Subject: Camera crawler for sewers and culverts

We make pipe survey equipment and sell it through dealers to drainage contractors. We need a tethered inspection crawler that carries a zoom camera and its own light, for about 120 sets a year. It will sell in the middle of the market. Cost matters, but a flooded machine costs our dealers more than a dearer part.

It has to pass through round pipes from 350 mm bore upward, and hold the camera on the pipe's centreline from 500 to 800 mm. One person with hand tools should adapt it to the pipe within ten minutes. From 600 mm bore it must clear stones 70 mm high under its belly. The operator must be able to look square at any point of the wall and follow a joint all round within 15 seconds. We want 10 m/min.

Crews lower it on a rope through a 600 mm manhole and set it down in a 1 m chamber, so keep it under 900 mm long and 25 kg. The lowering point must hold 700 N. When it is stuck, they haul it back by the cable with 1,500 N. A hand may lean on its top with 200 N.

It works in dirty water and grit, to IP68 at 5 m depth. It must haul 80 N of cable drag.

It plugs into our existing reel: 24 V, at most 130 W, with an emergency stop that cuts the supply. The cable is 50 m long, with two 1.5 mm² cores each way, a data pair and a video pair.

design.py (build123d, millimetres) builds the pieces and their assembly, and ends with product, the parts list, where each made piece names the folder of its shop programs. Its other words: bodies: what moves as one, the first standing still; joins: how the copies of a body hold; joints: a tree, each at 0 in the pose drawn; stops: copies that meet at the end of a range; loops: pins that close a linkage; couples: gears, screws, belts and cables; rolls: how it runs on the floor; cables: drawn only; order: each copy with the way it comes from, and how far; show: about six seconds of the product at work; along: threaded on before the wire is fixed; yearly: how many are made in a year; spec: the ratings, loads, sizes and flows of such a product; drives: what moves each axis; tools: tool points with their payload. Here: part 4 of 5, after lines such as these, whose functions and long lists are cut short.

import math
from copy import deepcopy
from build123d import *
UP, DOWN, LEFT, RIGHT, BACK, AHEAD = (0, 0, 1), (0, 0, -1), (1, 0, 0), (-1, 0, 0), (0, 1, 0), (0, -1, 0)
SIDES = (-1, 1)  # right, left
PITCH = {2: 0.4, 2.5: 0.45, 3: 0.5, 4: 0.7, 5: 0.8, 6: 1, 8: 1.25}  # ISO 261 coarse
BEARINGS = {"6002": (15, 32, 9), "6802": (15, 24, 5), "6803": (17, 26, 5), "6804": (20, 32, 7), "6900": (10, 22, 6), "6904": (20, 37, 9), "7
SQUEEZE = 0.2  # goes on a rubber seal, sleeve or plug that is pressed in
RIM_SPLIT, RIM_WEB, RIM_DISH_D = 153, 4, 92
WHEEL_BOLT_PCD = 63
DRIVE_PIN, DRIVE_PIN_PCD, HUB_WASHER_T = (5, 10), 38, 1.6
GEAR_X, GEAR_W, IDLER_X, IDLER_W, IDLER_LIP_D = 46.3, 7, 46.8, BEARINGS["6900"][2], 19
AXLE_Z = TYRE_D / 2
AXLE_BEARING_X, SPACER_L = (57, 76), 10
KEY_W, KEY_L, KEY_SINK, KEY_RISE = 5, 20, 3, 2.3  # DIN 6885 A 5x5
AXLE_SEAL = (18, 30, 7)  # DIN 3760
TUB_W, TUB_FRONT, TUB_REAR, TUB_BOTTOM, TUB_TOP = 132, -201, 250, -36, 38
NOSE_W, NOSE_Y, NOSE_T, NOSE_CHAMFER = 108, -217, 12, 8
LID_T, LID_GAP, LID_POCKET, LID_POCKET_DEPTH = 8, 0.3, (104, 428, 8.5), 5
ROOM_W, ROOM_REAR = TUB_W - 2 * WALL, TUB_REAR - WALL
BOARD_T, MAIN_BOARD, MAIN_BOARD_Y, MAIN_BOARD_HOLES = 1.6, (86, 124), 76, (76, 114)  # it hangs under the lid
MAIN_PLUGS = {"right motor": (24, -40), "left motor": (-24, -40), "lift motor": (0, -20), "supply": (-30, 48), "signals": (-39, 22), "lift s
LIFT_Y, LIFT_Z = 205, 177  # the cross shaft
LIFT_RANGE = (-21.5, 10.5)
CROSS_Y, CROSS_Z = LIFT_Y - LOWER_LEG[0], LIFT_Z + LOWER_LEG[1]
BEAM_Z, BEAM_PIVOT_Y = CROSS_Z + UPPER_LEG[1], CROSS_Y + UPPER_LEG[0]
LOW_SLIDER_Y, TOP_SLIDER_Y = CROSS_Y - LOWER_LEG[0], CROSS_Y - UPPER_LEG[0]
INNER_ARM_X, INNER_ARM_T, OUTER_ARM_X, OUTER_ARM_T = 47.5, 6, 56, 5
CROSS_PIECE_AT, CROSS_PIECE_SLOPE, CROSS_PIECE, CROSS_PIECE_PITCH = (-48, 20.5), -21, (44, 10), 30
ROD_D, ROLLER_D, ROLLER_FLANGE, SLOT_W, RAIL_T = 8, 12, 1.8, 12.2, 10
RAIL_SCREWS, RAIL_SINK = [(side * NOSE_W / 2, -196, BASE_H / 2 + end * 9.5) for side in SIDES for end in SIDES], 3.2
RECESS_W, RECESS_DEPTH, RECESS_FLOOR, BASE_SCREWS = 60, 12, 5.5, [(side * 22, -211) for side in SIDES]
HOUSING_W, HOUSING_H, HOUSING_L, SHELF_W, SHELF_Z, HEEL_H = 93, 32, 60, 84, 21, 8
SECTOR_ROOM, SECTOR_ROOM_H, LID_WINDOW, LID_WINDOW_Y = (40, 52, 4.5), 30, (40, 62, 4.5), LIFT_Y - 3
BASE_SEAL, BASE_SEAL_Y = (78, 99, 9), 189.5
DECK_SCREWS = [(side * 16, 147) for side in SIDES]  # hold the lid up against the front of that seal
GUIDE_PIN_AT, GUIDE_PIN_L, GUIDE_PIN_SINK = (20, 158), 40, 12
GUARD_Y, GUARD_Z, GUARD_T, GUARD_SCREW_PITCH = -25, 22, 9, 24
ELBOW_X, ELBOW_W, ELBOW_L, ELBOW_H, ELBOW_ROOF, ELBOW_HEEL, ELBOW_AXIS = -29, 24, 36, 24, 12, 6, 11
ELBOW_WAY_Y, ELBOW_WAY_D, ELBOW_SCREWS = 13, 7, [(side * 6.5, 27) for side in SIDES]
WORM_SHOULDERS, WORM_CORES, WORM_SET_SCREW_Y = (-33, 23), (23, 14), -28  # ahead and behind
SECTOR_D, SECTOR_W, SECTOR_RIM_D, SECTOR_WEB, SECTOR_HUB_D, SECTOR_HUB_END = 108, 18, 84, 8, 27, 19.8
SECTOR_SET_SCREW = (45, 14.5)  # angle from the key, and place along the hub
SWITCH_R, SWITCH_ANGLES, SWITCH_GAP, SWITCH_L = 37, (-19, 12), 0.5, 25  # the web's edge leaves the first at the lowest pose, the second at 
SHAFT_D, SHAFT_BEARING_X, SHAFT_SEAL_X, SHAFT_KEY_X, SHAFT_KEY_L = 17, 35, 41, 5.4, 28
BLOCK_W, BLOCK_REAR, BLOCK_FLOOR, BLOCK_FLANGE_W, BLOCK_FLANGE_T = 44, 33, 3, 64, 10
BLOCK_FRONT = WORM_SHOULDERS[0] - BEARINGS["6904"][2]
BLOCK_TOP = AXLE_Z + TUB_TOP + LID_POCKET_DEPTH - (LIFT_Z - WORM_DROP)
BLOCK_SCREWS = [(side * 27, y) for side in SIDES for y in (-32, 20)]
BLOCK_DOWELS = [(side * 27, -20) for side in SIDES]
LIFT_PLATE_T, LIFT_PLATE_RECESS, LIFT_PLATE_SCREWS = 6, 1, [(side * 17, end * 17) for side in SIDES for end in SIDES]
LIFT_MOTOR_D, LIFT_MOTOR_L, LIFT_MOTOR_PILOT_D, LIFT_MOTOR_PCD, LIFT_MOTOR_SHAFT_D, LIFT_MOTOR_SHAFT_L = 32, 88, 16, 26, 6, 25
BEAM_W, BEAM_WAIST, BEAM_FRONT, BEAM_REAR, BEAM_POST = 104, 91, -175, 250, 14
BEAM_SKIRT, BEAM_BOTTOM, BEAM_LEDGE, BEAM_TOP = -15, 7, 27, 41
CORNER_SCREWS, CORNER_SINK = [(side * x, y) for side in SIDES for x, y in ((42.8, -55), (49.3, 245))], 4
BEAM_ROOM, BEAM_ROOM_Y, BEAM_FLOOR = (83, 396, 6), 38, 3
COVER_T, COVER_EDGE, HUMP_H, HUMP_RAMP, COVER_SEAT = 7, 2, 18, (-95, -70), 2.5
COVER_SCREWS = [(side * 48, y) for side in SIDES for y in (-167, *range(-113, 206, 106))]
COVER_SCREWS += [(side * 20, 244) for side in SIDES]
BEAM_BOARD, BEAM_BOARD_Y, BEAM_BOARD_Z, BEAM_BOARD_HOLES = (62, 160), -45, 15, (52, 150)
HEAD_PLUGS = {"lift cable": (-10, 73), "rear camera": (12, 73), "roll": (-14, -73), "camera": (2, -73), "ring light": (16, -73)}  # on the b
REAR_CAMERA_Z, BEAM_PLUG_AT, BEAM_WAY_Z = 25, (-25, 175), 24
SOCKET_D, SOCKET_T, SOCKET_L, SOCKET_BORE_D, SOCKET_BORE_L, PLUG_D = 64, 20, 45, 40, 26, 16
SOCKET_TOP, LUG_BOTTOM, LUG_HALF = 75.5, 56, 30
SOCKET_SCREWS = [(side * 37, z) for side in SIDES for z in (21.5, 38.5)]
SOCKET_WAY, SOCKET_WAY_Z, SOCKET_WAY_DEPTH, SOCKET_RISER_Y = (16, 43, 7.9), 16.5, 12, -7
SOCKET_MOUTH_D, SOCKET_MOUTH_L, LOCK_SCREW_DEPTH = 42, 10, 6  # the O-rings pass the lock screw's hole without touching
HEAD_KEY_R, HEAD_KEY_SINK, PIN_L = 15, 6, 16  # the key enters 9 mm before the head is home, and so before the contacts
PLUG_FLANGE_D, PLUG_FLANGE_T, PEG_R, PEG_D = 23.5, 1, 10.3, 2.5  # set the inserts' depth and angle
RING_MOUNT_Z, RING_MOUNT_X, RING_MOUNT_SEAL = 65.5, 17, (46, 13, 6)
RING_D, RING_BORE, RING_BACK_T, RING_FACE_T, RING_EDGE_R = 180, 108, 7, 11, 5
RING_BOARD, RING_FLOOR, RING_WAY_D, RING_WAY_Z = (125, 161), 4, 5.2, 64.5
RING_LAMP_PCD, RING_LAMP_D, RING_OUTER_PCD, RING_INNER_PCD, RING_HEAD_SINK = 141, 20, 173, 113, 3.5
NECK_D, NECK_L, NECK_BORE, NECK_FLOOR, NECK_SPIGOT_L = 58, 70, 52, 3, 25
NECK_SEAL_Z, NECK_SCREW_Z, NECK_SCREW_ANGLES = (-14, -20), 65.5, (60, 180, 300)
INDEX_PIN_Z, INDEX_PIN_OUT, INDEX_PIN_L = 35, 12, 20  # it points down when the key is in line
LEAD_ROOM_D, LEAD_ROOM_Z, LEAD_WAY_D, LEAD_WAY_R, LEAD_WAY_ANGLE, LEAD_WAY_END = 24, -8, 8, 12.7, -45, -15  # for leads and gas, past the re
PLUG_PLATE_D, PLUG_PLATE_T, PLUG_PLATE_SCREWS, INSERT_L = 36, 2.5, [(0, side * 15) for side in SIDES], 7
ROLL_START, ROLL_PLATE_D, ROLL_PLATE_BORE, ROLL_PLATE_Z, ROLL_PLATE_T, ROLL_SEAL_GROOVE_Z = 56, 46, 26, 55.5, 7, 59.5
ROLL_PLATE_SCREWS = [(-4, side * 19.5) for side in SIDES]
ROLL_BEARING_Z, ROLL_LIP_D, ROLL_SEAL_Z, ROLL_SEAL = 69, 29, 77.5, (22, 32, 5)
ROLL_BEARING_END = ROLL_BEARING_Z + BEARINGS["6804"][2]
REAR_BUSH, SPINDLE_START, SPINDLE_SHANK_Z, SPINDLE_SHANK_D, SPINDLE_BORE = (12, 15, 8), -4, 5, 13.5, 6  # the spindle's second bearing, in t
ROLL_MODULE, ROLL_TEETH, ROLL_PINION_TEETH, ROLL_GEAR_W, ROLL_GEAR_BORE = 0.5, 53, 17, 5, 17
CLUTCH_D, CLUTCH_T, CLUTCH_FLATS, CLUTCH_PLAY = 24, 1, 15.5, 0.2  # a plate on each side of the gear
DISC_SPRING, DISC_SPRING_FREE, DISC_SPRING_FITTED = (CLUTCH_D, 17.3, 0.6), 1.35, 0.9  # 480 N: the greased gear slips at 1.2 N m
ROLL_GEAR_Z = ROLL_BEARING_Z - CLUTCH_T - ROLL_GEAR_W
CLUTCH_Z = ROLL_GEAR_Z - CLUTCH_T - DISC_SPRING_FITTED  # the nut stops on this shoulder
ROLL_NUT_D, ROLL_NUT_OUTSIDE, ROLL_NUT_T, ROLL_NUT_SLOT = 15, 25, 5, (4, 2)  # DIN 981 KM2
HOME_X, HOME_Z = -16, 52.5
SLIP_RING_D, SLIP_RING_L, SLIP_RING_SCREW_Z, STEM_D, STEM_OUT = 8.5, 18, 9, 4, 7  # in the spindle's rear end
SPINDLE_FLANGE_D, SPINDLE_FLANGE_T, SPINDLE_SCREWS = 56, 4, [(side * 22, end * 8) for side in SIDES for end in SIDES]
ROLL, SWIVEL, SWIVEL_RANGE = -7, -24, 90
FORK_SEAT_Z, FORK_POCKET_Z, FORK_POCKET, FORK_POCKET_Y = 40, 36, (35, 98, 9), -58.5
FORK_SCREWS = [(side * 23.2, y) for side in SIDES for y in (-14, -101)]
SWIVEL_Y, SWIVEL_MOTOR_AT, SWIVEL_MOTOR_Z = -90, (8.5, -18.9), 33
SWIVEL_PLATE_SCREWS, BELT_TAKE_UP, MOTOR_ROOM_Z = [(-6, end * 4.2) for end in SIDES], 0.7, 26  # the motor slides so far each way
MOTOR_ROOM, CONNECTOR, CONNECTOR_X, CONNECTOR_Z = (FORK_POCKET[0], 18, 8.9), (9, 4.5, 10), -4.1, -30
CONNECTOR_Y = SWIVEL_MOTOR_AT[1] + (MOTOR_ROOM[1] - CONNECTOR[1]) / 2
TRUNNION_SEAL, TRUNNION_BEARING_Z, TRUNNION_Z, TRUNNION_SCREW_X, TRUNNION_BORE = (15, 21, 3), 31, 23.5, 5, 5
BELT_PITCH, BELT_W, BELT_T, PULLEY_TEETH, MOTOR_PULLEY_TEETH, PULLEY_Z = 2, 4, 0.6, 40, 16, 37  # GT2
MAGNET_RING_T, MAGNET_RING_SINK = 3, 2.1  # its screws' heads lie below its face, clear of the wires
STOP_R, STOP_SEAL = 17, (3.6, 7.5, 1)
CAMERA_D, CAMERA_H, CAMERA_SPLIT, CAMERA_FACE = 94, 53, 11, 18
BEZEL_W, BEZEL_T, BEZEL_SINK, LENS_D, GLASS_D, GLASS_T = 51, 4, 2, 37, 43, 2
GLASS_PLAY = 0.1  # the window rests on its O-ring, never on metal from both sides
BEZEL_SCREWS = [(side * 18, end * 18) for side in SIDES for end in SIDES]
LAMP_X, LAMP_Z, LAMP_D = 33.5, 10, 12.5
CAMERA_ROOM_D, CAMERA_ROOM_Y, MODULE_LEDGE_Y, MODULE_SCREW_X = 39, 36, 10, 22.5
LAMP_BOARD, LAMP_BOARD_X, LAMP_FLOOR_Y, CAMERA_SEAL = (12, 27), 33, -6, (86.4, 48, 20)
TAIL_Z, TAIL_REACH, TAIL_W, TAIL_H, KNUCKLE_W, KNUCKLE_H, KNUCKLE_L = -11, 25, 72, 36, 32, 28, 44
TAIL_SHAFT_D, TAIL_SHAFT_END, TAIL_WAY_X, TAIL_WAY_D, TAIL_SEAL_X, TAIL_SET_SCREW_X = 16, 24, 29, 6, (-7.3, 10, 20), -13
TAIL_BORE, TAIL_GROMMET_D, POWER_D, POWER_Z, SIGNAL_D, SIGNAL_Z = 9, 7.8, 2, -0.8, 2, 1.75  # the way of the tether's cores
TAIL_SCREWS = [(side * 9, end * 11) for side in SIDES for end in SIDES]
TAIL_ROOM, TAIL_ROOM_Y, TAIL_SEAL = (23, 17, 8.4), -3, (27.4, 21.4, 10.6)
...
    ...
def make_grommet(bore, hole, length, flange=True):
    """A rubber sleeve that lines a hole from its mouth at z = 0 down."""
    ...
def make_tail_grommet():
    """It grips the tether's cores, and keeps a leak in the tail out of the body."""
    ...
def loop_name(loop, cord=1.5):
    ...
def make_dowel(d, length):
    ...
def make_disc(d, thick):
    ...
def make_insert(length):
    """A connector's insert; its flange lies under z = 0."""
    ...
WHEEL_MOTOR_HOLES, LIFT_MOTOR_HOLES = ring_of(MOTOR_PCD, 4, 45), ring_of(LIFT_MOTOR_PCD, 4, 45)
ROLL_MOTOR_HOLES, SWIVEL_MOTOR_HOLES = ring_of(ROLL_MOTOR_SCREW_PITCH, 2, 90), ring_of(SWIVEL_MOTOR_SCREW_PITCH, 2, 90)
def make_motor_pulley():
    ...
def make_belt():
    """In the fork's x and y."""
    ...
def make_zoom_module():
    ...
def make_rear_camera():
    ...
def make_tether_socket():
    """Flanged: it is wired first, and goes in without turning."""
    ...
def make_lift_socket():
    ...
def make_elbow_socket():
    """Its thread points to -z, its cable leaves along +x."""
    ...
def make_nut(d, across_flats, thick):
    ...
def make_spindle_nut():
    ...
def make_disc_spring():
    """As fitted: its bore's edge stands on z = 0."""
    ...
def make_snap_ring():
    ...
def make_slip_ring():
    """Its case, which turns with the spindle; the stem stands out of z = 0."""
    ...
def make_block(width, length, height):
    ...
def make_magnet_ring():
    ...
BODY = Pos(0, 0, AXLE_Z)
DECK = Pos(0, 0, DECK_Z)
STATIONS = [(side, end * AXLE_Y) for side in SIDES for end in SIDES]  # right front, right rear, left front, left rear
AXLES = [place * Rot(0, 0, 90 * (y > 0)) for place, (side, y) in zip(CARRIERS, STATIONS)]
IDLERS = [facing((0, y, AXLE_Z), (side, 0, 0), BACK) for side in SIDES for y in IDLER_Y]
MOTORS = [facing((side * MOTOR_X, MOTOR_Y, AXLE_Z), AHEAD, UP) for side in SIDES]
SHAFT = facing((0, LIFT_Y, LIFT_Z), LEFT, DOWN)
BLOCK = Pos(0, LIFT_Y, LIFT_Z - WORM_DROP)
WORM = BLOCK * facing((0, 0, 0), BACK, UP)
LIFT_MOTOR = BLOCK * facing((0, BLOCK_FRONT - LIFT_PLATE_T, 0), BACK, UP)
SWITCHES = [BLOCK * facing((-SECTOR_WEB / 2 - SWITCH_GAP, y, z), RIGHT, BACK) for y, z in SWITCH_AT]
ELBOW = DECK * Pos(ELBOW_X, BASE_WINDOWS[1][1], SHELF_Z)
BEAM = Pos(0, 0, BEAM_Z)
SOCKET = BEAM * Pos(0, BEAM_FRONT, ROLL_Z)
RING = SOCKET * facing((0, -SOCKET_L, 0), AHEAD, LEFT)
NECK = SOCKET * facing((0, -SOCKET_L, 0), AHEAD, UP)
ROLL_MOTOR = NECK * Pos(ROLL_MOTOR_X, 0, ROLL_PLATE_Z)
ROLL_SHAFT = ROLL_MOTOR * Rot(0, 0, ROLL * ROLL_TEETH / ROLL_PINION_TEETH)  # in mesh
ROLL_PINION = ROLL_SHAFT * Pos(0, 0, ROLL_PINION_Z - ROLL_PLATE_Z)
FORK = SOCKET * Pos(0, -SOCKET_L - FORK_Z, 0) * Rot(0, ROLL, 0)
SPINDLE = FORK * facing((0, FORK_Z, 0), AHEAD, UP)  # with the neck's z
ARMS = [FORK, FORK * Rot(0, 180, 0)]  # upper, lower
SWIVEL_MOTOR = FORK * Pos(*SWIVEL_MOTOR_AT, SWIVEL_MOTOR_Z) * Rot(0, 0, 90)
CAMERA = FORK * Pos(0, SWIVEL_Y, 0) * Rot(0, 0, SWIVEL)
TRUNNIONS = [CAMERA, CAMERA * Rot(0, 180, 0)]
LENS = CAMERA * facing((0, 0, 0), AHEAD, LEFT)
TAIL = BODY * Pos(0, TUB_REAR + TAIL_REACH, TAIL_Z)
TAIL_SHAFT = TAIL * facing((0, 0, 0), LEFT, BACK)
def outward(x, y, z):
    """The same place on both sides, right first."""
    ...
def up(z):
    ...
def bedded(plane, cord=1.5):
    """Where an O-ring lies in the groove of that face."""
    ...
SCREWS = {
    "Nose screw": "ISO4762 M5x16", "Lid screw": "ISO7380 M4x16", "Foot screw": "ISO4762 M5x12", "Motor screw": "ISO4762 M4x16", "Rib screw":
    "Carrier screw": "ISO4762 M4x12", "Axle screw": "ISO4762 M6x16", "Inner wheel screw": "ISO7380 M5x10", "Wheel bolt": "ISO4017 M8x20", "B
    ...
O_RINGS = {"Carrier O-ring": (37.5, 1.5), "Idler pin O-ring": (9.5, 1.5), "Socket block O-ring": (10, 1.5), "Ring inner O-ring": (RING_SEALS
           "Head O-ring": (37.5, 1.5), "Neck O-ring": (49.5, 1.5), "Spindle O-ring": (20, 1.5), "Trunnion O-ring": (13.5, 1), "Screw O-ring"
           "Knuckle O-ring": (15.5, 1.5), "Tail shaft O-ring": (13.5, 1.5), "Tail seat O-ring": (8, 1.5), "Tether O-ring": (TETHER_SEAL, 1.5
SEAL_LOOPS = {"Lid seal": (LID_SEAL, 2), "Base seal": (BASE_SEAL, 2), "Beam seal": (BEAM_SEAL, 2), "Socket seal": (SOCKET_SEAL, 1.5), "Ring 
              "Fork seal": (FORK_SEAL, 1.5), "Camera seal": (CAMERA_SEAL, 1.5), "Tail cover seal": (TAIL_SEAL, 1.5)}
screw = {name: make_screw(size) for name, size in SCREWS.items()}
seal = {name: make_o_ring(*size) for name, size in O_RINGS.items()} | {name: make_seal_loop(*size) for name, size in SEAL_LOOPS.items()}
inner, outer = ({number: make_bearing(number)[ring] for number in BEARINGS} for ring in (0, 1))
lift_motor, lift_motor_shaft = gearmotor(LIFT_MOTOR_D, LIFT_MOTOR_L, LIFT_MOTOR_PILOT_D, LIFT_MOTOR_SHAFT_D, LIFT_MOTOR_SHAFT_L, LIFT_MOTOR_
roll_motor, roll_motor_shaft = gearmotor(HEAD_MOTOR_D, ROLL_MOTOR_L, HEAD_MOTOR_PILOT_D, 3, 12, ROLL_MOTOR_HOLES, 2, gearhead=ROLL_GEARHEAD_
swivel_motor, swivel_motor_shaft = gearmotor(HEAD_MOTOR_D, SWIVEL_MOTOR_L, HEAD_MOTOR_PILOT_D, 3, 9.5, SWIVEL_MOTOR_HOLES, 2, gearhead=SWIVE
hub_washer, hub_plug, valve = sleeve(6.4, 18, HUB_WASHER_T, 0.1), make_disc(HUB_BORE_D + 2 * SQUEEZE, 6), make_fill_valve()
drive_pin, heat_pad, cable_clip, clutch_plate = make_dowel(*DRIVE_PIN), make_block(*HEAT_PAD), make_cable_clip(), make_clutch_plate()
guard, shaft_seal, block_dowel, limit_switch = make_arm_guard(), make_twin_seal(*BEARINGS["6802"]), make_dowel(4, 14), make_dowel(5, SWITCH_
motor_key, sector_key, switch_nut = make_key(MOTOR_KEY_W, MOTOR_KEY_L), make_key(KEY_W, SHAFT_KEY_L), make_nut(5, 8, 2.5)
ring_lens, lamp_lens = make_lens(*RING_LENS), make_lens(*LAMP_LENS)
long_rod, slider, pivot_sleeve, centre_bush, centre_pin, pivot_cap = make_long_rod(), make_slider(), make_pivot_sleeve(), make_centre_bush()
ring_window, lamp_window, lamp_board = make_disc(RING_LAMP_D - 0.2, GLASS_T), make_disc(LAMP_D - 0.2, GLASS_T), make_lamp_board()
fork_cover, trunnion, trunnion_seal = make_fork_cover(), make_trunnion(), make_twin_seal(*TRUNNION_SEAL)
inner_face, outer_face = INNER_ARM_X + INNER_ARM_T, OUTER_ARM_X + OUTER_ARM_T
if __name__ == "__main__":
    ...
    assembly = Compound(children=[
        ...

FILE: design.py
        *[place * Pos(x, y, RIM_SPLIT + RIM_WEB) * screw["Wheel bolt"] for place in AXLES for x, y in ring_of(WHEEL_BOLT_PCD, 4)],  # Wheel bolt

        DECK * make_lift_base(),  # Lift base-1
        DECK * bedded(level(0, y=BASE_SEAL_Y, out=DOWN), 2) * seal["Base seal"],  # Base seal-1
        *[DECK * Pos(x, y, RECESS_FLOOR) * screw["Base screw"] for x, y in BASE_SCREWS],  # Base screw
        *[DECK * facing((x, y, z), (x, 0, 0)) * up(-RAIL_SINK) * screw["Rail screw"] for x, y, z in RAIL_SCREWS],  # Rail screw
        *[DECK * facing((side * NOSE_W / 2, GUARD_Y, GUARD_Z), (side, 0, 0), (0, side, 0)) * guard for side in SIDES],  # Arm guard
        *[DECK * facing((side * (NOSE_W / 2 + GUARD_T - 3.5), GUARD_Y + end * GUARD_SCREW_PITCH / 2, GUARD_Z), (side, 0, 0)) * screw["Guard screw"] for side in SIDES for end in SIDES],  # Guard screw
        *[DECK * facing((x, y, LID_POCKET_DEPTH - LID_T), DOWN) * screw["Deck screw"] for x, y in DECK_SCREWS],  # Deck screw
        ELBOW * facing((0, ELBOW_WAY_Y, LID_POCKET_DEPTH - LID_T - SHELF_Z), DOWN) * make_grommet(5.6, ELBOW_WAY_D, LID_T - LID_POCKET_DEPTH + SHELF_Z + ELBOW_AXIS / 2),  # Deck grommet-1
        DECK * Pos(*GUIDE_PIN_AT, SHELF_Z - GUIDE_PIN_SINK) * make_dowel(3, GUIDE_PIN_L),  # Guide pin-1
        ELBOW * make_socket_block(),  # Socket block-1
        ELBOW * bedded(level(0, y=ELBOW_WAY_Y, out=DOWN)) * seal["Socket block O-ring"],  # Socket block O-ring-1
        *[ELBOW * Pos(x, y, 10) * screw["Socket block screw"] for x, y in ELBOW_SCREWS],  # Socket block screw
        ELBOW * facing((0, 0, ELBOW_AXIS), AHEAD) * make_lift_socket(),  # Lift socket-1
        SHAFT * make_cross_shaft(),  # Cross shaft-1
        *[SHAFT * Rot(0, 0, turn) * Pos(SHAFT_D / 2 - KEY_SINK, 0, SHAFT_KEY_X) * sector_key for turn in (0, 180)],  # Sector key
        SHAFT * make_worm_sector(),  # Worm sector-1
        SHAFT * facing(*radial(SECTOR_SET_SCREW[0], (SHAFT_D - 0.03) / 2 + 5, SECTOR_SET_SCREW[1])) * screw["Sector set screw"],  # Sector set screw-1
        SHAFT * up(-SECTOR_ROOM[0] / 2) * sleeve(20.2, 25, 9.8),  # Lift potentiometer-1
        SHAFT * up(-SECTOR_ROOM[0] / 2 + 0.2) * sleeve(SHAFT_D - 0.11, 20, 9.6),  # Potentiometer rotor-1
        *[place * limit_switch for place in SWITCHES],  # Limit switch
        *[place * up((BLOCK_W - SECTOR_WEB) / 2 - SWITCH_GAP) * switch_nut for place in SWITCHES],  # Switch nut
        *[place * outer["6802"] for place in outward(SHAFT_BEARING_X, LIFT_Y, LIFT_Z)],  # Shaft bearing
        *[place * inner["6802"] for place in outward(SHAFT_BEARING_X, LIFT_Y, LIFT_Z)],  # Shaft bearing race
        *[place * shaft_seal for place in outward(SHAFT_SEAL_X, LIFT_Y, LIFT_Z)],  # Shaft seal
        BLOCK * make_worm_block(),  # Worm block-1
        *[BLOCK * facing((x, y, BLOCK_TOP - BLOCK_FLANGE_T), DOWN) * screw["Worm block screw"] for x, y in BLOCK_SCREWS],  # Worm block screw
        *[BLOCK * Pos(x, y, BLOCK_TOP - 6) * block_dowel for x, y in BLOCK_DOWELS],  # Block dowel
        WORM * make_worm(),  # Worm-1
        WORM * up(BLOCK_FRONT) * outer["6904"],  # Worm bearing-1
        WORM * up(BLOCK_FRONT) * inner["6904"],  # Worm bearing race-1
        WORM * up(WORM_SHOULDERS[1]) * outer["7000"],  # Thrust bearing-1
        WORM * up(WORM_SHOULDERS[1]) * inner["7000"],  # Thrust bearing race-1
        WORM * facing((LIFT_MOTOR_SHAFT_D / 2 + 7.5, 0, WORM_SET_SCREW_Y), LEFT) * screw["Worm set screw"],  # Worm set screw-1
        LIFT_MOTOR * make_lift_motor_plate(),  # Lift motor plate-1
        *[LIFT_MOTOR * facing((x, y, 0), DOWN) * screw["Lift plate screw"] for x, y in LIFT_PLATE_SCREWS],  # Lift plate screw
        LIFT_MOTOR * lift_motor,  # Lift motor-1
        LIFT_MOTOR * lift_motor_shaft,  # Lift motor shaft-1
        *[LIFT_MOTOR * Pos(x, y, LIFT_PLATE_T - LIFT_PLATE_RECESS) * screw["Lift motor screw"] for x, y in LIFT_MOTOR_HOLES],  # Lift motor screw

        flank(-INNER_ARM_X, CROSS_Y, CROSS_Z).location * make_right_inner_arm(),  # Right inner arm-1
        flank(INNER_ARM_X, CROSS_Y, CROSS_Z).location * make_left_inner_arm(),  # Left inner arm-1
        flank(-OUTER_ARM_X, CROSS_Y, CROSS_Z).location * make_right_outer_arm(),  # Right outer arm-1
        flank(OUTER_ARM_X, CROSS_Y, CROSS_Z).location * make_left_outer_arm(),  # Left outer arm-1
        flank(0, CROSS_Y + CROSS_PIECE_AT[0], CROSS_Z + CROSS_PIECE_AT[1]).location * Rot(0, 0, CROSS_PIECE_SLOPE) * make_cross_piece(),  # Cross piece-1
        *[place * screw["Cross piece screw"] for y, z in cross_piece_holes() for place in outward(inner_face, CROSS_Y + y, CROSS_Z + z)],  # Cross piece screw
        *[place * pivot_cap for place in outward(inner_face, LIFT_Y, LIFT_Z)],  # Pivot cap
        *[place * screw["Cap screw"] for place in outward(inner_face + 5, LIFT_Y, LIFT_Z)],  # Cap screw
        *[place * centre_bush for place in outward(inner_face, CROSS_Y, CROSS_Z)],  # Centre bush
        *[place * centre_pin for place in outward(OUTER_ARM_X, CROSS_Y, CROSS_Z)],  # Centre pin
        *[flank(0, y, z).location * long_rod for y, z in ((LOW_SLIDER_Y, LIFT_Z), (BEAM_PIVOT_Y, BEAM_Z))],  # Long rod
        flank(0, TOP_SLIDER_Y, BEAM_Z).location * make_short_rod(),  # Short rod-1
        *[place * slider for x, y, z in ((OUTER_ARM_X, LOW_SLIDER_Y, LIFT_Z), (INNER_ARM_X, TOP_SLIDER_Y, BEAM_Z)) for place in outward(x - ROLLER_FLANGE - 0.1, y, z)],  # Slider
        *[place * pivot_sleeve for place in outward(BEAM_WAIST / 2, BEAM_PIVOT_Y, BEAM_Z)],  # Pivot sleeve
        *[place * screw["Pivot screw"] for point in ((inner_face, TOP_SLIDER_Y, BEAM_Z), (outer_face, LOW_SLIDER_Y, LIFT_Z), (outer_face, CROSS_Y, CROSS_Z), (outer_face, BEAM_PIVOT_Y, BEAM_Z)) for place in outward(*point)],  # Pivot screw

        BEAM * make_beam(),  # Beam-1
        *[BEAM * facing((x, y, BEAM_SKIRT + CORNER_SINK), DOWN) * screw["Corner screw"] for x, y in CORNER_SCREWS],  # Corner screw
        BEAM * bedded(level(BEAM_TOP, y=BEAM_ROOM_Y), 2) * seal["Beam seal"],  # Beam seal-1
        BEAM * up(BEAM_TOP) * make_beam_cover(),  # Beam cover-1
        *[BEAM * Pos(x, y, BEAM_TOP + COVER_SEAT) * screw["Cover screw"] for x, y in COVER_SCREWS],  # Cover screw
        BEAM * Pos(0, BEAM_BOARD_Y, BEAM_BOARD_Z) * make_head_board(),  # Head board-1
        *[BEAM * Pos(x, y, BEAM_BOARD_Z + BOARD_T) * screw["Board screw"] for x, y in grid_of(*BEAM_BOARD_HOLES, BEAM_BOARD_Y)],  # Board screw
        BEAM * facing((0, BEAM_REAR, REAR_CAMERA_Z), BACK) * make_rear_camera(),  # Rear camera-1
        BEAM * facing((*BEAM_PLUG_AT, BEAM_BOTTOM), DOWN, AHEAD) * make_elbow_socket(),  # Elbow socket-1
        BEAM * Pos(*BEAM_PLUG_AT, BEAM_BOTTOM + BEAM_FLOOR) * make_nut(12, 18, 6),  # Elbow nut-1
        SOCKET * make_head_socket(),  # Head socket-1
        SOCKET * bedded(across(0, z=SOCKET_WAY_Z, out=BACK)) * seal["Socket seal"],  # Socket seal-1
        *[SOCKET * facing((x, -8, z), AHEAD) * screw["Head socket screw"] for x, z in SOCKET_SCREWS],  # Head socket screw
        SOCKET * Pos(0, SOCKET_RISER_Y, SOCKET_TOP) * valve,  # Fill valve-2
        NECK * facing((0, 0, -SOCKET_BORE_L), DOWN, LEFT) * make_insert(INSERT_L),  # Head receptacle-1
        NECK * Pos(-HEAD_KEY_R, 0, -SOCKET_BORE_L - HEAD_KEY_SINK) * make_dowel(4, PIN_L),  # Head key-1
        NECK * facing((-SOCKET_D / 2, 0, -LOCK_SCREW_DEPTH), RIGHT) * screw["Lock screw"],  # Lock screw-1

        SOCKET * bedded(across(-SOCKET_L, z=RING_MOUNT_Z)) * seal["Ring mount seal"],  # Ring mount seal-1
        RING * make_ring_housing(),  # Ring housing-1
        RING * Pos(0, RING_WAY_Z, RING_FLOOR) * make_grommet(3, RING_WAY_D, 10, flange=False),  # Ring grommet-1
        *[RING * Pos(side * RING_MOUNT_X, RING_MOUNT_Z, RING_FLOOR) * screw["Ring mount screw"] for side in SIDES],  # Ring mount screw
        RING * up(RING_FLOOR) * make_ring_board(),  # Ring board-1
        *[RING * Pos(x, y, RING_FLOOR + BOARD_T) * ring_lens for x, y in ring_of(RING_LAMP_PCD, 6, 90)],  # Ring lens
        RING * bedded(level(RING_BACK_T)) * seal["Ring inner O-ring"],  # Ring inner O-ring-1
        RING * bedded(level(RING_BACK_T)) * seal["Ring outer O-ring"],  # Ring outer O-ring-1
        RING * up(RING_BACK_T) * make_ring_face(),  # Ring face-1
        *[RING * Pos(x, y, RING_BACK_T + RING_FACE_T - 4.5) * ring_window for x, y in ring_of(RING_LAMP_PCD, 6, 90)],  # Ring window
        *[RING * Pos(x, y, RING_BACK_T + RING_FACE_T - RING_HEAD_SINK - 1) * screw["Ring outer screw"] for x, y in ring_of(RING_OUTER_PCD, 12)],  # Ring outer screw
        *[RING * Pos(x, y, RING_BACK_T + RING_FACE_T - RING_HEAD_SINK) * screw["Ring inner screw"] for x, y in ring_of(RING_INNER_PCD, 6)],  # Ring inner screw

        NECK * make_neck(),  # Neck-1
        *[NECK * up(z) * seal["Head O-ring"] for z in NECK_SEAL_Z],  # Head O-ring
        NECK * up(-NECK_SPIGOT_L) * make_plug_plate(),  # Plug plate-1
        *[NECK * facing((x, y, -NECK_SPIGOT_L), DOWN) * screw["Plug plate screw"] for x, y in PLUG_PLATE_SCREWS],  # Plug plate screw
        NECK * up(PLUG_FLANGE_T - NECK_SPIGOT_L) * make_insert(INSERT_L),  # Head plug-1
        NECK * facing((-NECK_D / 2 - INDEX_PIN_OUT, 0, INDEX_PIN_Z), LEFT) * make_dowel(4, INDEX_PIN_L),  # Index pin-1
        NECK * up(NECK_FLOOR) * make_rear_bush(),  # Rear bush-1
        *[NECK * facing(*radial(angle, NECK_D / 2 - 0.2, NECK_SCREW_Z)) * screw["Neck screw"] for angle in NECK_SCREW_ANGLES],  # Neck screw
        NECK * make_roll_housing(),  # Roll housing-1
        NECK * up(ROLL_SEAL_GROOVE_Z) * seal["Neck O-ring"],  # Neck O-ring-1
        NECK * up(ROLL_BEARING_Z) * outer["6804"],  # Roll bearing-1
        SPINDLE * up(ROLL_BEARING_Z) * inner["6804"],  # Roll bearing race-1
        NECK * up(ROLL_BEARING_END) * make_snap_ring(),  # Snap ring-1
        NECK * up(ROLL_SEAL_Z) * make_twin_seal(*ROLL_SEAL),  # Roll seal-1
        NECK * up(ROLL_PLATE_Z) * make_roll_motor_plate(),  # Roll motor plate-1
        *[NECK * facing((x, y, ROLL_PLATE_Z), DOWN) * screw["Roll plate screw"] for x, y in ROLL_PLATE_SCREWS],  # Roll plate screw
        ROLL_MOTOR * roll_motor,  # Roll motor-1
        ROLL_SHAFT * roll_motor_shaft,  # Roll motor shaft-1
        *[ROLL_MOTOR * Pos(x, y, ROLL_PLATE_T) * screw["Roll motor screw"] for x, y in ROLL_MOTOR_HOLES],  # Roll motor screw
        ROLL_PINION * make_roll_pinion(),  # Roll pinion-1
        ROLL_MOTOR * make_pinion_bush(),  # Pinion bush-1
        NECK * Pos(HOME_X, 0, HOME_Z) * make_disc(4, 8),  # Home sensor-1
        NECK * facing((0, 0, LEAD_ROOM_Z), DOWN) * make_grommet(STEM_D - SQUEEZE, REAR_BUSH[1], 2.5),  # Stem grommet-1
        NECK * up(SPINDLE_START - STEM_OUT) * make_disc(STEM_D, 2 * STEM_OUT),  # Slip ring stem-1
        SPINDLE * up(SPINDLE_START) * make_slip_ring(),  # Slip ring-1
        SPINDLE * facing((SLIP_RING_D / 2 + 3, 0, SLIP_RING_SCREW_Z), LEFT) * screw["Slip ring screw"],  # Slip ring screw-1
        SPINDLE * make_spindle(),  # Spindle-1
        *[SPINDLE * up(z) * clutch_plate for z in (ROLL_GEAR_Z + ROLL_GEAR_W, ROLL_GEAR_Z - CLUTCH_T)],  # Clutch plate
        SPINDLE * up(ROLL_GEAR_Z) * make_roll_gear(),  # Roll gear-1
        SPINDLE * up(CLUTCH_Z) * make_disc_spring(),  # Clutch spring-1
        SPINDLE * up(CLUTCH_Z - ROLL_NUT_T) * make_spindle_nut(),  # Spindle nut-1
        SPINDLE * facing((ROLL_NUT_SLOT[1] - ROLL_NUT_OUTSIDE / 2, 0, CLUTCH_Z - ROLL_NUT_T / 2), RIGHT) * make_disc(3, 2),  # Home magnet-1
        *[FORK * facing((x, 0, z), BACK) * screw["Spindle screw"] for x, z in SPINDLE_SCREWS],  # Spindle screw
        FORK * bedded(across(-SPINDLE_FLANGE_T, out=BACK)) * seal["Spindle O-ring"],  # Spindle O-ring-1

        FORK * make_fork(),  # Fork-1
        *[arm * bedded(level(FORK_SEAT_Z, y=FORK_POCKET_Y)) * seal["Fork seal"] for arm in ARMS],  # Fork seal
        *[arm * up(FORK_SEAT_Z) * fork_cover for arm in ARMS],  # Fork cover
        *[arm * Pos(x, y, FORK_SEAT_Z + 1.5) * screw["Fork cover screw"] for arm in ARMS for x, y in FORK_SCREWS],  # Fork cover screw
        *[arm * facing((0, SWIVEL_Y, TRUNNION_BEARING_Z), DOWN) * trunnion_seal for arm in ARMS],  # Trunnion seal
        *[arm * Pos(0, SWIVEL_Y, TRUNNION_BEARING_Z) * outer["6802"] for arm in ARMS],  # Trunnion bearing
        *[place * up(TRUNNION_BEARING_Z) * inner["6802"] for place in TRUNNIONS],  # Trunnion bearing race
        ARMS[1] * Pos(0, SWIVEL_Y + STOP_R, FORK_POCKET_Z) * sleeve(*STOP_SEAL, 0.1),  # Stop seal-1
        ARMS[1] * Pos(0, SWIVEL_Y + STOP_R, FORK_POCKET_Z + STOP_SEAL[2]) * screw["Stop screw"],  # Stop screw-1
        FORK * Pos(0, SWIVEL_MOTOR_AT[1], SWIVEL_MOTOR_Z) * make_swivel_motor_plate(),  # Swivel motor plate-1
        *[FORK * Pos(x, SWIVEL_MOTOR_AT[1] + y, FORK_POCKET_Z) * screw["Swivel plate screw"] for x, y in SWIVEL_PLATE_SCREWS],  # Swivel plate screw
        FORK * Pos(CONNECTOR_X, CONNECTOR_Y, CONNECTOR_Z) * make_block(*CONNECTOR),  # Fork connector-1
        SWIVEL_MOTOR * swivel_motor,  # Swivel motor-1
        SWIVEL_MOTOR * swivel_motor_shaft,  # Swivel motor shaft-1
        *[SWIVEL_MOTOR * Pos(x, y, FORK_POCKET_Z - SWIVEL_MOTOR_Z) * screw["Swivel motor screw"] for x, y in SWIVEL_MOTOR_HOLES],  # Swivel motor screw
        FORK * Pos(*SWIVEL_MOTOR_AT, PULLEY_Z) * make_motor_pulley(),  # Motor pulley-1

        FORK * up(PULLEY_Z + 0.5) * make_belt(),  # Belt-1
        CAMERA * up(PULLEY_Z) * make_swivel_pulley(),  # Swivel pulley-1
        ARMS[1] * Pos(0, SWIVEL_Y - 15, FORK_POCKET_Z) * make_block(10, 4, 4),  # Swivel sensor-1
        TRUNNIONS[1] * up(PULLEY_Z) * make_magnet_ring(),  # Magnet ring-1
        TRUNNIONS[1] * up(PULLEY_Z + MAGNET_RING_T) * make_grommet(3.4, TRUNNION_BORE, PULLEY_Z + MAGNET_RING_T - CAMERA_ROOM_D / 2, flange=False),  # Trunnion grommet-1
        *[place * up(TRUNNION_Z) * trunnion for place in TRUNNIONS],  # Trunnion
        *[place * up(TRUNNION_Z + 1.5) * seal["Trunnion O-ring"] for place in TRUNNIONS],  # Trunnion O-ring
        *[place * Pos(side * TRUNNION_SCREW_X, 0, PULLEY_Z + seat) * screw["Trunnion screw"] for place, seat in zip(TRUNNIONS, (2.5, MAGNET_RING_T - MAGNET_RING_SINK)) for side in SIDES],  # Trunnion screw

        CAMERA * make_camera_housing(),  # Camera housing-1
        LENS * make_zoom_module(),  # Zoom module-1
        *[LENS * Pos(side * MODULE_SCREW_X, 0, 2 - MODULE_LEDGE_Y) * screw["Module screw"] for side in SIDES],  # Module screw
        *[LENS * Rot(0, 0, turn) * Pos(LAMP_BOARD_X, 0, -LAMP_FLOOR_Y) * lamp_board for turn in (0, 180)],  # Lamp board
        *[LENS * Pos(side * LAMP_X, end * LAMP_Z, BOARD_T - LAMP_FLOOR_Y) * lamp_lens for side in SIDES for end in SIDES],  # Lamp lens
        CAMERA * bedded(across(-CAMERA_SPLIT)) * seal["Camera seal"],  # Camera seal-1
        *[CAMERA * bedded(across(-CAMERA_SPLIT, x, z), 1) * seal["Screw O-ring"] for x, z in BEZEL_SCREWS],  # Screw O-ring
        CAMERA * make_camera_front(),  # Camera front-1
        *[LENS * Pos(side * LAMP_X, end * LAMP_Z, CAMERA_FACE - GLASS_T) * lamp_window for side in SIDES for end in SIDES],  # Lamp window
        CAMERA * bedded(across(BEZEL_SINK - CAMERA_FACE - GLASS_PLAY)) * seal["Window O-ring"],  # Window O-ring-1
        LENS * up(CAMERA_FACE - BEZEL_SINK + GLASS_PLAY) * make_disc(GLASS_D, GLASS_T),  # Lens window-1
        LENS * up(CAMERA_FACE - BEZEL_SINK) * make_bezel(),  # Bezel-1
        *[LENS * Pos(x, y, CAMERA_FACE - BEZEL_SINK + BEZEL_T) * screw["Bezel screw"] for x, y in BEZEL_SCREWS],  # Bezel screw

        TAIL * make_tail_seat(),  # Tail seat-1
        TAIL * bedded(across(-TAIL_REACH, TAIL_WAY_X)) * seal["Tail seat O-ring"],  # Tail seat O-ring-1
        *[TAIL * facing((x, -KNUCKLE_H / 2 - 4.5, z), BACK) * screw["Tail screw"] for x, z in TAIL_SCREWS],  # Tail screw
        TAIL * make_tail_knuckle(),  # Tail knuckle-1
        TAIL * facing((0, KNUCKLE_L - TETHER_ROOM_L, 0), BACK) * make_grommet(6.4, TAIL_BORE, KNUCKLE_L - TETHER_ROOM_L - TAIL_BORE / 2),  # Knuckle grommet-1
        BODY * facing((TAIL_WAY_X, ROOM_REAR, TAIL_Z), AHEAD, LEFT) * make_tail_grommet(),  # Tail grommet-1
        TAIL_SHAFT * make_tail_shaft(),  # Tail shaft-1
        TAIL_SHAFT * up(TAIL_SEAL_X[0]) * seal["Knuckle O-ring"],  # Knuckle O-ring-1
        *[TAIL_SHAFT * up(x) * seal["Tail shaft O-ring"] for x in TAIL_SEAL_X[1:]],  # Tail shaft O-ring
        TAIL * facing((TAIL_SET_SCREW_X, 0, -KNUCKLE_H / 2), DOWN) * screw["Tail set screw"],  # Tail set screw-1
        TAIL * facing((0, KNUCKLE_L, 0), BACK, LEFT) * make_tether_socket(),  # Tether socket-1
        TAIL * bedded(across(KNUCKLE_L, out=BACK)) * seal["Tether O-ring"],  # Tether O-ring-1
        *[TAIL * facing((x, KNUCKLE_L + TETHER_FLANGE_T, z), BACK) * screw["Tether screw"] for x, z in TETHER_SCREWS],  # Tether screw
        TAIL * bedded(flank(TAIL_W / 2, TAIL_ROOM_Y)) * seal["Tail cover seal"],  # Tail cover seal-1
        TAIL_SHAFT * up(TAIL_W / 2) * make_tail_cover(),  # Tail cover-1
        *[TAIL_SHAFT * Pos(x, y, TAIL_W / 2 + TAIL_COVER_T) * screw["Tail cover screw"] for x, y in TAIL_COVER_SCREWS],  # Tail cover screw
    ])


# ================================================================ the product
def copies(name, last=1, first=1):
    return [f"{name}-{k}" for k in range(first, last + 1)]


def share(name, k, each=1):
    """The copies of the k-th of several like units."""
    return copies(name, k * each, (k - 1) * each + 1)


def one(*names):
    return [f"{name}-1" for name in names]


def spot(place, point=(0, 0, 0)):
    return [round(v, 3) for v in (place * Pos(point)).position]


def way(place, direction):
    return [round(v, 5) for v in (place * Pos(direction)).position - place.position]


def put(names, direction=UP, travel=40):
    return {"put": [names] if isinstance(names, str) else names, "from": list(direction), "travel": travel}


def steer(names, *moves):
    return {"put": [names] if isinstance(names, str) else names, "path": [list(move) for move in moves]}


def group(name, first, *steps):
    return {"group": name, "steps": [{"put": [first] if isinstance(first, str) else first}, *steps]}


def thread(d, z0, z1, male=True, pitch=None, x=0, y=0):
    return {"male": male, "d": d, "pitch": pitch or PITCH[d], "from": [x, y, z0], "to": [x, y, z1]}


def laid(body, place, r, *corners):
    """A cable's points along straight runs joined by bends of radius r."""
    corners = [Vector(c) for c in corners]
    runs = [(b - a).normalized() for a, b in zip(corners, corners[1:])]
    points = [(corners[0], runs[0])]
    for corner, before, after in zip(corners[1:], runs, runs[1:]):
        back = r * math.tan(math.radians(before.get_angle(after)) / 2)
        points += [(corner - before * back, before), (corner + after * back, after)]
    points.append((corners[-1], runs[-1]))
    return [[body, spot(place, point), way(place, run)] for k, (point, run) in enumerate(points) if not k or (point - points[k - 1][0]).length > 0.5]


def cable(d, colour, *stretches):
    return {"d": d, "finish": colour, "through": [point for stretch in stretches for point in stretch]}


def cores(d, colours, *stretches):
    """Single wires side by side along one way."""
    shifts = [(k - (len(colours) - 1) / 2) * d / math.sqrt(2) for k in range(len(colours))]
    return [cable(d, f"{colour} rubber", *[[[body, [round(v + shift, 3) for v in point], run] for body, point, run in stretch] for stretch in stretches]) for colour, shift in zip(colours, shifts)]


def main_plug(name, dx=0, z=TUB_TOP - 10):
    return dx - MAIN_PLUGS[name][0], MAIN_BOARD_Y + MAIN_PLUGS[name][1], z


def head_plug(name, z=BEAM_BOARD_Z + 7):
    return HEAD_PLUGS[name][0], BEAM_BOARD_Y + HEAD_PLUGS[name][1], z


def past_bush(more):
    """From the head's plug out to the way beside the rear bush, so much outside its middle."""
    turn = LEAD_ROOM_Z - 4 - more
    return [radial(LEAD_WAY_ANGLE, r + more, z)[0] for r, z in ((4.5, PLUG_END), (4.5, turn), (LEAD_WAY_R, turn))]


GREY, DARK, STEEL, RUBBER = "#a9acae anodised aluminium", "#4a4d50 anodised aluminium", "stainless steel", "#1c1c1b rubber"
ALLOY, STAINLESS, GEAR_STEEL, ACETAL = "aluminium 6061-T6", "stainless steel 303", "alloy steel 42CrMo4", "acetal (POM)"
MADE = {
    (ALLOY, GREY): ["Tub", "Nose plate", "Lid", "Carrier", "Lift base", "Arm guard", "Socket block", "Beam", "Beam cover", "Head socket", "Ring housing", "Ring face", "Neck", "Roll housing", "Fork",
                    "Fork cover", "Tail seat", "Tail cover", "Tail knuckle", "Left outer arm", "Right outer arm"],
    ("aluminium 7075-T6", GREY): ["Left inner arm", "Right inner arm"],  # one alone must bear the lift's load on its splines
    (ALLOY, "#d4d6d8 anodised aluminium"): ["Inner wheel", "Inner rim", "Outer rim", "Hub", "Hub extender", "Camera housing", "Camera front", "Bezel"],
    (ALLOY, DARK): ["Cross piece"],
    (ALLOY, "aluminium"): ["Motor bracket", "Worm block", "Lift motor plate", "Roll motor plate", "Swivel motor plate", "Swivel pulley", "Plug plate"],
    ("aluminium 5052-H32", "aluminium"): ["Left gear shield", "Right gear shield"],
    ("stainless steel 304", STEEL): ["Clutch plate"],
    (STAINLESS, STEEL): ["Bearing spacer", "Gear spacer", "Idler pin", "Long rod", "Short rod", "Centre pin", "Pivot cap", "Tail shaft"],
    ("stainless steel 420", STEEL): ["Cross shaft", "Axle", "Spindle", "Trunnion"],  # hardened where lip seals run, the cross shaft out to its splines
    (GEAR_STEEL, "blackened steel"): ["Axle gear", "Idler gear", "Worm"],
    ("phosphor bronze", "bronze"): ["Worm sector", "Pinion bush", "Rear bush"],
    ("brass C360", "brass"): ["Roll gear"],
    (STAINLESS, "steel"): ["Roll pinion"],
    (ACETAL, "#8e9092 plastic"): ["Slider", "Pivot sleeve", "Centre bush"],
    ("rubber NBR", RUBBER): ["Inner tyre"],
    ("FR4", "green"): ["Main board", "Head board"],
    ("FR4", "white"): ["Ring board", "Lamp board"],
}
WHEEL_MOTOR = "DC motor 24 V 40 W 3000 rpm, 42 mm, with 92:1 gearhead and Hall encoder"
LIFT_MOTOR_NAME = "DC motor 24 V 12 W 3000 rpm, 32 mm, with 150:1 gearhead and Hall encoder"
ROLL_MOTOR_NAME = "DC motor 12 V 1.5 W 5000 rpm, 16 mm, with 330:1 gearhead and encoder"
SWIVEL_MOTOR_NAME = "DC motor 12 V 1 W 4200 rpm, 16 mm, with 400:1 gearhead and slip clutch"
POTENTIOMETER, SLIP_RING = "hollow-shaft potentiometer 10 kOhm, 17 mm bore", "capsule slip ring 8.5 mm, 12 ways of 1 A"


def bought(name, material, finish, grams=None, **more):
    return {"bought": name, "material": material, "finish": finish, **({"grams": grams} if grams else {}), **more}


def tapped_face(holes, size):
    return [thread(size, 0, -2.5 * size, False, x=x, y=y) for x, y in holes]


pieces = {name: {"folder": name.lower().replace(" ", "_"), "material": material, "finish": finish} for (material, finish), names in MADE.items() for name in names}
pieces |= {name: {"bought": size, "finish": STEEL} for name, size in SCREWS.items()}
pieces |= {name: {"bought": f"ORING {bore}x{cord}"} for name, (bore, cord) in O_RINGS.items()}
pieces |= {name: bought(loop_name(*size), "rubber NBR", "black rubber") for name, size in SEAL_LOOPS.items()}
pieces |= {name + ring: {"bought": f"BEARING {number}"} for ring in ("", " race") for name, number in
           (("Axle bearing", "6002"), ("Idler bearing", "6900"), ("Pinion bearing", "6803"), ("Shaft bearing", "6802"), ("Roll bearing", "6804"), ("Trunnion bearing", "6802"))}
pieces |= {name + ring: bought("{} {}, {} x {} x {}".format(kind, number, *BEARINGS[number]), "bearing steel 100Cr6", "steel") for ring in ("", " race") for name, kind, number in
           (("Worm bearing", "ball bearing", "6904"), ("Thrust bearing", "angular-contact ball bearing", "7000"))}
pieces |= {name: bought("{} {} x {} x {} NBR, 2 bar".format(kind, *size), "rubber NBR", "black rubber") for name, kind, size in (
    ("Axle seal", "radial lip seal", AXLE_SEAL), ("Shaft seal", "double-acting radial lip seal", BEARINGS["6802"]), ("Roll seal", "double-acting radial lip seal", ROLL_SEAL),
    ("Trunnion seal", "double-acting radial lip seal", TRUNNION_SEAL))}
pieces |= {name: bought(f"{kind} for a {hole} mm hole", "rubber EPDM", "black rubber") for name, kind, hole in (
    ("Deck grommet", "sleeve grommet", ELBOW_WAY_D), ("Ring grommet", "sleeve grommet", RING_WAY_D), ("Knuckle grommet", "sleeve grommet", TAIL_BORE), ("Stem grommet", "slit grommet", REAR_BUSH[1]),
    ("Trunnion grommet", "sleeve grommet", TRUNNION_BORE), ("Tail grommet", "sealing grommet, three cores,", TAIL_GROMMET_D))}
pieces |= {
    "Tyre": bought("foam-filled chevron tyre 230 x 64 for a 4 inch split rim", "rubber NR", RUBBER, 600),
    "Hub washer": bought("ISO 7093 large washer 6.4 x 18, A2", "stainless steel 304", STEEL),
    "Hub plug": bought("rubber blanking plug 24 mm", "rubber EPDM", "black rubber"),
    "Wheel motor": bought(WHEEL_MOTOR, "steel", "steel", 690, threads=tapped_face(WHEEL_MOTOR_HOLES, 4)),
    "Wheel motor shaft": bought(WHEEL_MOTOR, "steel", "steel", 25),
    "Lift motor": bought(LIFT_MOTOR_NAME, "steel", "steel", 270, threads=tapped_face(LIFT_MOTOR_HOLES, 3)),
    "Lift motor shaft": bought(LIFT_MOTOR_NAME, "steel", "steel", 7),
    "Roll motor": bought(ROLL_MOTOR_NAME, "steel", "steel", 54, threads=tapped_face(ROLL_MOTOR_HOLES, 2)),
    "Roll motor shaft": bought(ROLL_MOTOR_NAME, "steel", "steel", 1),
    "Swivel motor": bought(SWIVEL_MOTOR_NAME, "steel", "steel", 62, threads=tapped_face(SWIVEL_MOTOR_HOLES, 2)),
    "Swivel motor shaft": bought(SWIVEL_MOTOR_NAME, "steel", "steel", 1),
    "Bevel gear": bought("hardened bevel gear, module 1.5, 36 teeth, 15 mm keyed bore", "steel C45", "blackened steel"),
    "Bevel pinion": bought("hardened bevel pinion, module 1.5, 18 teeth, 10 mm keyed bore, 17 mm ground hub", "steel C45", "blackened steel"),
    "Key": bought("parallel key DIN 6885 A 5x5x20", "steel C45", "steel"),
    "Sector key": bought("parallel key DIN 6885 A 5x5x28", "steel C45", "steel"),
    "Motor key": bought("parallel key DIN 6885 A 3x3x14", "steel C45", "steel"),
    "Clutch spring": bought("disc spring {} x {} x {}, free height {}".format(*DISC_SPRING, DISC_SPRING_FREE), "spring steel", "blackened steel"),
    "Snap ring": bought("snap ring for a 32 mm bore, SB 32 x 1.2", "spring steel", "blackened steel", flexible=True),
    "Heat pad": bought("thermal gap pad 18 x 12 x 1, 3 W/mK, insulating, self-adhesive", "silicone", "grey rubber"),
    "Cable clip": bought("P-clip 6 mm for an M3 screw", "PA6", "white plastic"),
    "Axle clip": bought("circlip DIN 471 15 x 1", "spring steel", "blackened steel", flexible=True),
    "Axle shim": bought("shim ring DIN 988 15 x 21, chosen from 0.1 to 0.5 to take up the play", "steel", "steel"),
    "Idler clip": {"bought": "DIN6799 8"},
    "Guide pin": {"bought": f"ISO2338 3x{GUIDE_PIN_L}", "finish": STEEL},
    "Block dowel": {"bought": "ISO2338 4x14"},
    "Head key": {"bought": f"ISO2338 4x{PIN_L}", "finish": STEEL},
    "Index pin": {"bought": f"ISO2338 4x{INDEX_PIN_L}", "finish": STEEL},
    "Drive pin": {"bought": "ISO2338 {}x{}".format(*DRIVE_PIN), "finish": STEEL},
    "Stop seal": bought("bonded seal M3, 3.6 x 7.5 x 1, stainless with NBR lip", "stainless steel 304", STEEL),
    "Switch nut": {"bought": "ISO4035 M5x0.5"},
    "Elbow nut": {"bought": "ISO4035 M12x1"},
    "Home magnet": {"bought": "MAGNET 3x2"},
    "Spindle nut": bought("slotted locknut DIN 981 KM2, M15 x 1", "stainless steel 304", STEEL, threads=[thread(ROLL_NUT_D, 0, ROLL_NUT_T, False, 1)]),
    "Fill valve": bought("gas fill valve M8 with 1 bar relief, bonded seal and cap", "brass", "nickel", threads=[thread(8, 0, -8)]),
    "Lowering eye": bought("eye bolt DIN 580 M8, A4, with bonded seal", "stainless steel 316", STEEL, threads=[thread(8, 0, -12)]),
    "Tether socket": bought("sealed flanged tether socket, 9 pins, 60 V 10 A, keyed, 200 kg pull", "stainless steel 316", STEEL, 62),
    "Lift socket": bought("sealed panel socket M12, 8 pins, 30 V 2 A, keyed", "PA6", "black plastic", 10, threads=[thread(12, 0, -8, pitch=1)]),
    "Elbow socket": bought("sealed right-angle panel socket M12, 8 pins, 30 V 2 A, keyed", "PA6", "black plastic", 16, threads=[thread(12, 0, -11, pitch=1)]),
    "Head receptacle": bought("16 mm flanged connector insert, keyed and vented, 19 sockets, 60 V 2 A", "PA6", "black plastic", 4),
    "Head plug": bought("16 mm flanged connector insert, keyed and vented, 19 crimp pins, 60 V 2 A", "PA6", "black plastic", 4),
    "Fork connector": bought("latching wire-to-wire connector pair, 12 ways, 50 V 1 A, keyed", "PA6", "white plastic", 1),
    "Lift potentiometer": bought(POTENTIOMETER, "PA6", "blue plastic", 4),
    "Potentiometer rotor": bought(POTENTIOMETER, "PA6", "black plastic", 1),
    "Limit switch": bought("inductive proximity switch M5 x 0.5 x 25, 5 V, range 2.5 mm", "stainless steel 304", STEEL, 4, threads=[thread(5, 0, SWITCH_L, pitch=0.5)]),
    "Home sensor": bought("Hall sensor 5 V, 4 mm", "PBT", "black plastic", 1),
    "Swivel sensor": bought("off-axis magnetic angle sensor 5 V", "PBT", "black plastic", 1),
    "Magnet ring": bought("encoder magnet ring 20 mm on its hub", "steel", "blackened steel", 4),
    "Slip ring": bought(SLIP_RING, "PA6", "black plastic", 4),
    "Slip ring stem": bought(SLIP_RING, "PA6", "black plastic", 1),
    "Motor pulley": bought("GT2 pulley, 16 teeth, 3 mm D bore", "aluminium", "aluminium"),
    "Belt": bought("GT2 toothed belt, 200 x 4 mm", "rubber CR", "black rubber"),
    "Zoom module": bought("10x zoom camera module, 700 lines, 12 V 2.5 W", "ABS", "#0c0d16 plastic", 95),
    "Rear camera": bought("sealed rear camera M20 with LEDs, 700 lines, 12 V 1.5 W", "aluminium", "black plastic", 35, threads=[thread(20, 0, -12, pitch=1.5)]),
    "Lens window": bought("toughened glass window 43 x 2", "glass", "clear"),
    "Ring window": bought("satin-etched glass lamp window 19.8 x 2, 90 % transmission", "glass", "white"),
    "Lamp window": bought("satin-etched glass lamp window 12.3 x 2, 90 % transmission", "glass", "white"),
    "Ring lens": bought("TIR lens 16 mm, 30 degrees, for XQ-E LEDs", "PC", "clear"),
    "Lamp lens": bought("TIR lens 10 mm, 45 degrees, for XQ-E LEDs", "PC", "clear"),
}

WHEELS = ["right front wheel", "right rear wheel", "left front wheel", "left rear wheel"]
HANDS = ["right", "left"]
IDLER_NAMES = [f"{hand} idler {k}" for hand in HANDS for k in range(1, 6)]
ON_EACH_WHEEL = {"Axle": 1, "Axle bearing race": 2, "Bearing spacer": 1, "Key": 2, "Axle gear": 1, "Axle shim": 1, "Axle clip": 1, "Hub": 1, "Hub washer": 1, "Axle screw": 1, "Hub extender": 1, "Drive pin": 2,
                 "Hub plug": 1, "Inner wheel": 1, "Inner tyre": 1, "Inner wheel screw": 4, "Inner rim": 1, "Outer rim": 1, "Tyre": 1, "Wheel bolt": 4}
INBOARD = ["Bevel gear-1", "Gear spacer-1", "Bevel gear-2", "Gear spacer-2"]

bodies = {"chassis": ["Tub-1"]}
bodies |= {name: [INBOARD[k - 1], *[copy for piece, each in ON_EACH_WHEEL.items() for copy in share(piece, k, each)]] for k, name in enumerate(WHEELS, 1)}
bodies |= {name: [f"Idler gear-{k}", f"Idler bearing-{k}"] for k, name in enumerate(IDLER_NAMES, 1)}
bodies |= {f"{hand} pinion": [f"Bevel pinion-{k}", f"Pinion bearing race-{k}", f"Motor key-{k}", f"Wheel motor shaft-{k}"] for k, hand in enumerate(HANDS, 1)}
bodies |= {
    "worm": one("Worm", "Worm set screw", "Lift motor shaft", "Worm bearing race", "Thrust bearing race"),
    "inner arms": [*one("Right inner arm", "Left inner arm", "Cross piece", "Cross shaft", "Worm sector", "Sector set screw", "Potentiometer rotor", "Short rod"), *copies("Cross piece screw", 4), *copies("Slider", 4, 3),
                   *[copy for name in ("Sector key", "Shaft bearing race", "Pivot cap", "Cap screw", "Centre bush", "Pivot screw") for copy in copies(name, 2)]],
    "outer arms": [*one("Right outer arm", "Left outer arm"), *copies("Centre pin", 2), *copies("Long rod", 2), *copies("Slider", 2), *copies("Pivot screw", 8, 3)],
    "beam": [*one("Beam", "Beam seal", "Beam cover", "Head board", "Rear camera", "Elbow socket", "Elbow nut", "Head socket", "Socket seal", "Head receptacle", "Lock screw", "Ring mount seal", "Ring housing",
                  "Ring board", "Ring inner O-ring", "Ring outer O-ring", "Ring face", "Neck", "Head plug", "Roll housing", "Neck O-ring", "Roll seal", "Roll motor plate", "Roll motor", "Home sensor", "Slip ring stem",
                  "Stem grommet", "Ring grommet", "Head key", "Index pin", "Pinion bush", "Rear bush", "Plug plate", "Roll bearing", "Snap ring"),
             "Fill valve-2", *copies("Board screw", 8, 5), *[copy for name, count in (("Pivot sleeve", 2), ("Cover screw", 12), ("Corner screw", 4), ("Head socket screw", 4), ("Ring mount screw", 2), ("Ring window", 6),
             ("Ring lens", 6), ("Ring outer screw", 12), ("Ring inner screw", 6), ("Head O-ring", 2), ("Neck screw", 3), ("Plug plate screw", 2), ("Roll plate screw", 2), ("Roll motor screw", 2)) for copy in copies(name, count)]],
    "roll pinion": one("Roll pinion", "Roll motor shaft"),
    "fork": [*one("Fork", "Spindle", "Roll bearing race", "Clutch spring", "Roll gear", "Spindle nut", "Home magnet", "Slip ring", "Spindle O-ring", "Stop seal", "Stop screw", "Swivel motor", "Belt", "Swivel sensor",
                  "Swivel motor plate", "Fork connector", "Slip ring screw"),
             *[copy for name, count in (("Clutch plate", 2), ("Swivel motor screw", 2), ("Spindle screw", 4), ("Fork seal", 2), ("Fork cover", 2), ("Fork cover screw", 8), ("Trunnion seal", 2),
             ("Trunnion bearing", 2), ("Swivel plate screw", 2)) for copy in copies(name, count)]],
    "motor pulley": one("Motor pulley", "Swivel motor shaft"),
    "camera": [*one("Camera housing", "Camera front", "Camera seal", "Zoom module", "Window O-ring", "Lens window", "Bezel", "Swivel pulley", "Magnet ring", "Trunnion grommet"),
               *[copy for name, count in (("Trunnion", 2), ("Trunnion O-ring", 2), ("Trunnion bearing race", 2), ("Trunnion screw", 4), ("Module screw", 2), ("Lamp board", 2), ("Screw O-ring", 4),
               ("Lamp lens", 4), ("Lamp window", 4), ("Bezel screw", 4)) for copy in copies(name, count)]],
    "tail": [*one("Tail knuckle", "Tail shaft", "Tail set screw", "Knuckle grommet", "Tether socket", "Tether O-ring", "Knuckle O-ring"), *copies("Tail shaft O-ring", 2), *copies("Tether screw", 4)],
}

joins = [[copy, f"{seat}-{k}", "press"] for k in range(1, 5) for name, seat in (("Axle bearing", "Carrier"), ("Axle seal", "Carrier"), ("Axle bearing race", "Axle"), ("Drive pin", "Hub")) for copy in share(name, k, 2)]
joins += [[f"{name}-{k}", f"{seat}-{k}", how] for k in range(1, 5) for name, seat, how in (("Inner tyre", "Inner wheel", "glue"), ("Hub plug", "Hub extender", "press"), ("Axle clip", "Axle", "snap"))]
joins += [join for k in range(1, 11) for join in ([f"Idler pin-{k}", "Tub-1", "press"], [f"Idler bearing-{k}", f"Idler gear-{k}", "press"], [f"Idler clip-{k}", f"Idler pin-{k}", "snap"])]
joins += [[copy, seat + "-1", how] for name, count, seat, how in (
    ("Guide pin", 1, "Lift base", "press"), ("Lift potentiometer", 1, "Lift base", "glue"), ("Potentiometer rotor", 1, "Cross shaft", "press"), ("Deck grommet", 1, "Lid", "press"),
    ("Ring grommet", 1, "Ring housing", "press"), ("Knuckle grommet", 1, "Tail knuckle", "press"), ("Tail grommet", 1, "Tub", "press"), ("Stem grommet", 1, "Neck", "press"),
    ("Shaft bearing", 2, "Lift base", "press"), ("Shaft bearing race", 2, "Cross shaft", "press"), ("Shaft seal", 2, "Lift base", "press"), ("Block dowel", 2, "Worm block", "press"),
    ("Worm bearing race", 1, "Worm", "press"), ("Thrust bearing race", 1, "Worm", "press"), ("Pinion bearing", 2, "Motor bracket", "press"), ("Head key", 1, "Head socket", "press"),
    ("Index pin", 1, "Neck", "press"), ("Rear bush", 1, "Neck", "press"), ("Pinion bush", 1, "Roll motor plate", "press"), ("Fork connector", 1, "Fork", "glue"), ("Ring lens", 6, "Ring board", "glue"),
    ("Pivot sleeve", 2, "Beam", "press"), ("Head receptacle", 1, "Head socket", "glue"), ("Head plug", 1, "Plug plate", "glue"), ("Ring board", 1, "Ring housing", "glue"),
    ("Ring window", 6, "Ring face", "glue"), ("Roll bearing", 1, "Roll housing", "press"), ("Snap ring", 1, "Roll housing", "snap"), ("Roll seal", 1, "Roll housing", "press"),
    ("Home sensor", 1, "Roll motor plate", "glue"), ("Slip ring stem", 1, "Stem grommet", "press"), ("Heat pad", 2, "Lid", "glue"), ("Home magnet", 1, "Spindle nut", "glue"),
    ("Trunnion seal", 2, "Fork", "press"), ("Trunnion bearing", 2, "Fork", "press"), ("Motor pulley", 1, "Swivel motor shaft", "press"), ("Swivel sensor", 1, "Fork", "glue"),
    ("Lamp board", 2, "Camera housing", "glue"), ("Lamp window", 4, "Camera front", "glue")) for copy in copies(name, count)]
joins += [[f"Pinion bearing race-{k}", f"Bevel pinion-{k}", "press"] for k in (1, 2)]
joins += [[copy, f"Lamp board-{k}", "glue"] for k in (1, 2) for copy in share("Lamp lens", 3 - k, 2)]
joins += [["Trunnion grommet-1", "Trunnion-2", "press"], ["Centre bush-1", "Right inner arm-1", "press"], ["Centre bush-2", "Left inner arm-1", "press"]]


def hinge(name, on, moves, point, axis, **more):
    return {"name": name, "type": "hinge", "on": on, "moves": moves, "at": list(point), "axis": list(axis), **more}


ROLL_AXIS, SWIVEL_AXIS = AHEAD, way(FORK, UP)
joints = [hinge(name, "chassis", name, (side * AXLE_BEARING_X[1], y, AXLE_Z), LEFT) for name, (side, y) in zip(WHEELS, STATIONS)]
joints += [hinge(name, "chassis", name, spot(place, (0, 0, IDLER_X + IDLER_W / 2)), LEFT) for name, place in zip(IDLER_NAMES, IDLERS)]
joints += [hinge(f"{hand} pinion", "chassis", f"{hand} pinion", spot(place), BACK) for hand, place in zip(HANDS, MOTORS)]
joints += [
    hinge("lift", "chassis", "inner arms", spot(SHAFT), RIGHT, range=list(LIFT_RANGE)),
    hinge("worm", "chassis", "worm", spot(WORM), BACK),
    hinge("scissor", "inner arms", "outer arms", (0, CROSS_Y, CROSS_Z), LEFT),
    hinge("beam pivot", "outer arms", "beam", (0, BEAM_PIVOT_Y, BEAM_Z), LEFT),
    hinge("head roll", "beam", "fork", spot(NECK, (0, 0, ROLL_BEARING_Z)), ROLL_AXIS),
    hinge("roll pinion", "beam", "roll pinion", spot(ROLL_MOTOR), ROLL_AXIS),
    hinge("swivel", "fork", "camera", spot(CAMERA), SWIVEL_AXIS, range=[-SWIVEL_RANGE - SWIVEL, SWIVEL_RANGE - SWIVEL]),
    hinge("motor pulley", "fork", "motor pulley", spot(SWIVEL_MOTOR), SWIVEL_AXIS),
    hinge("tail", "chassis", "tail", spot(TAIL), LEFT, range=[0, 90]),
]

couples = []
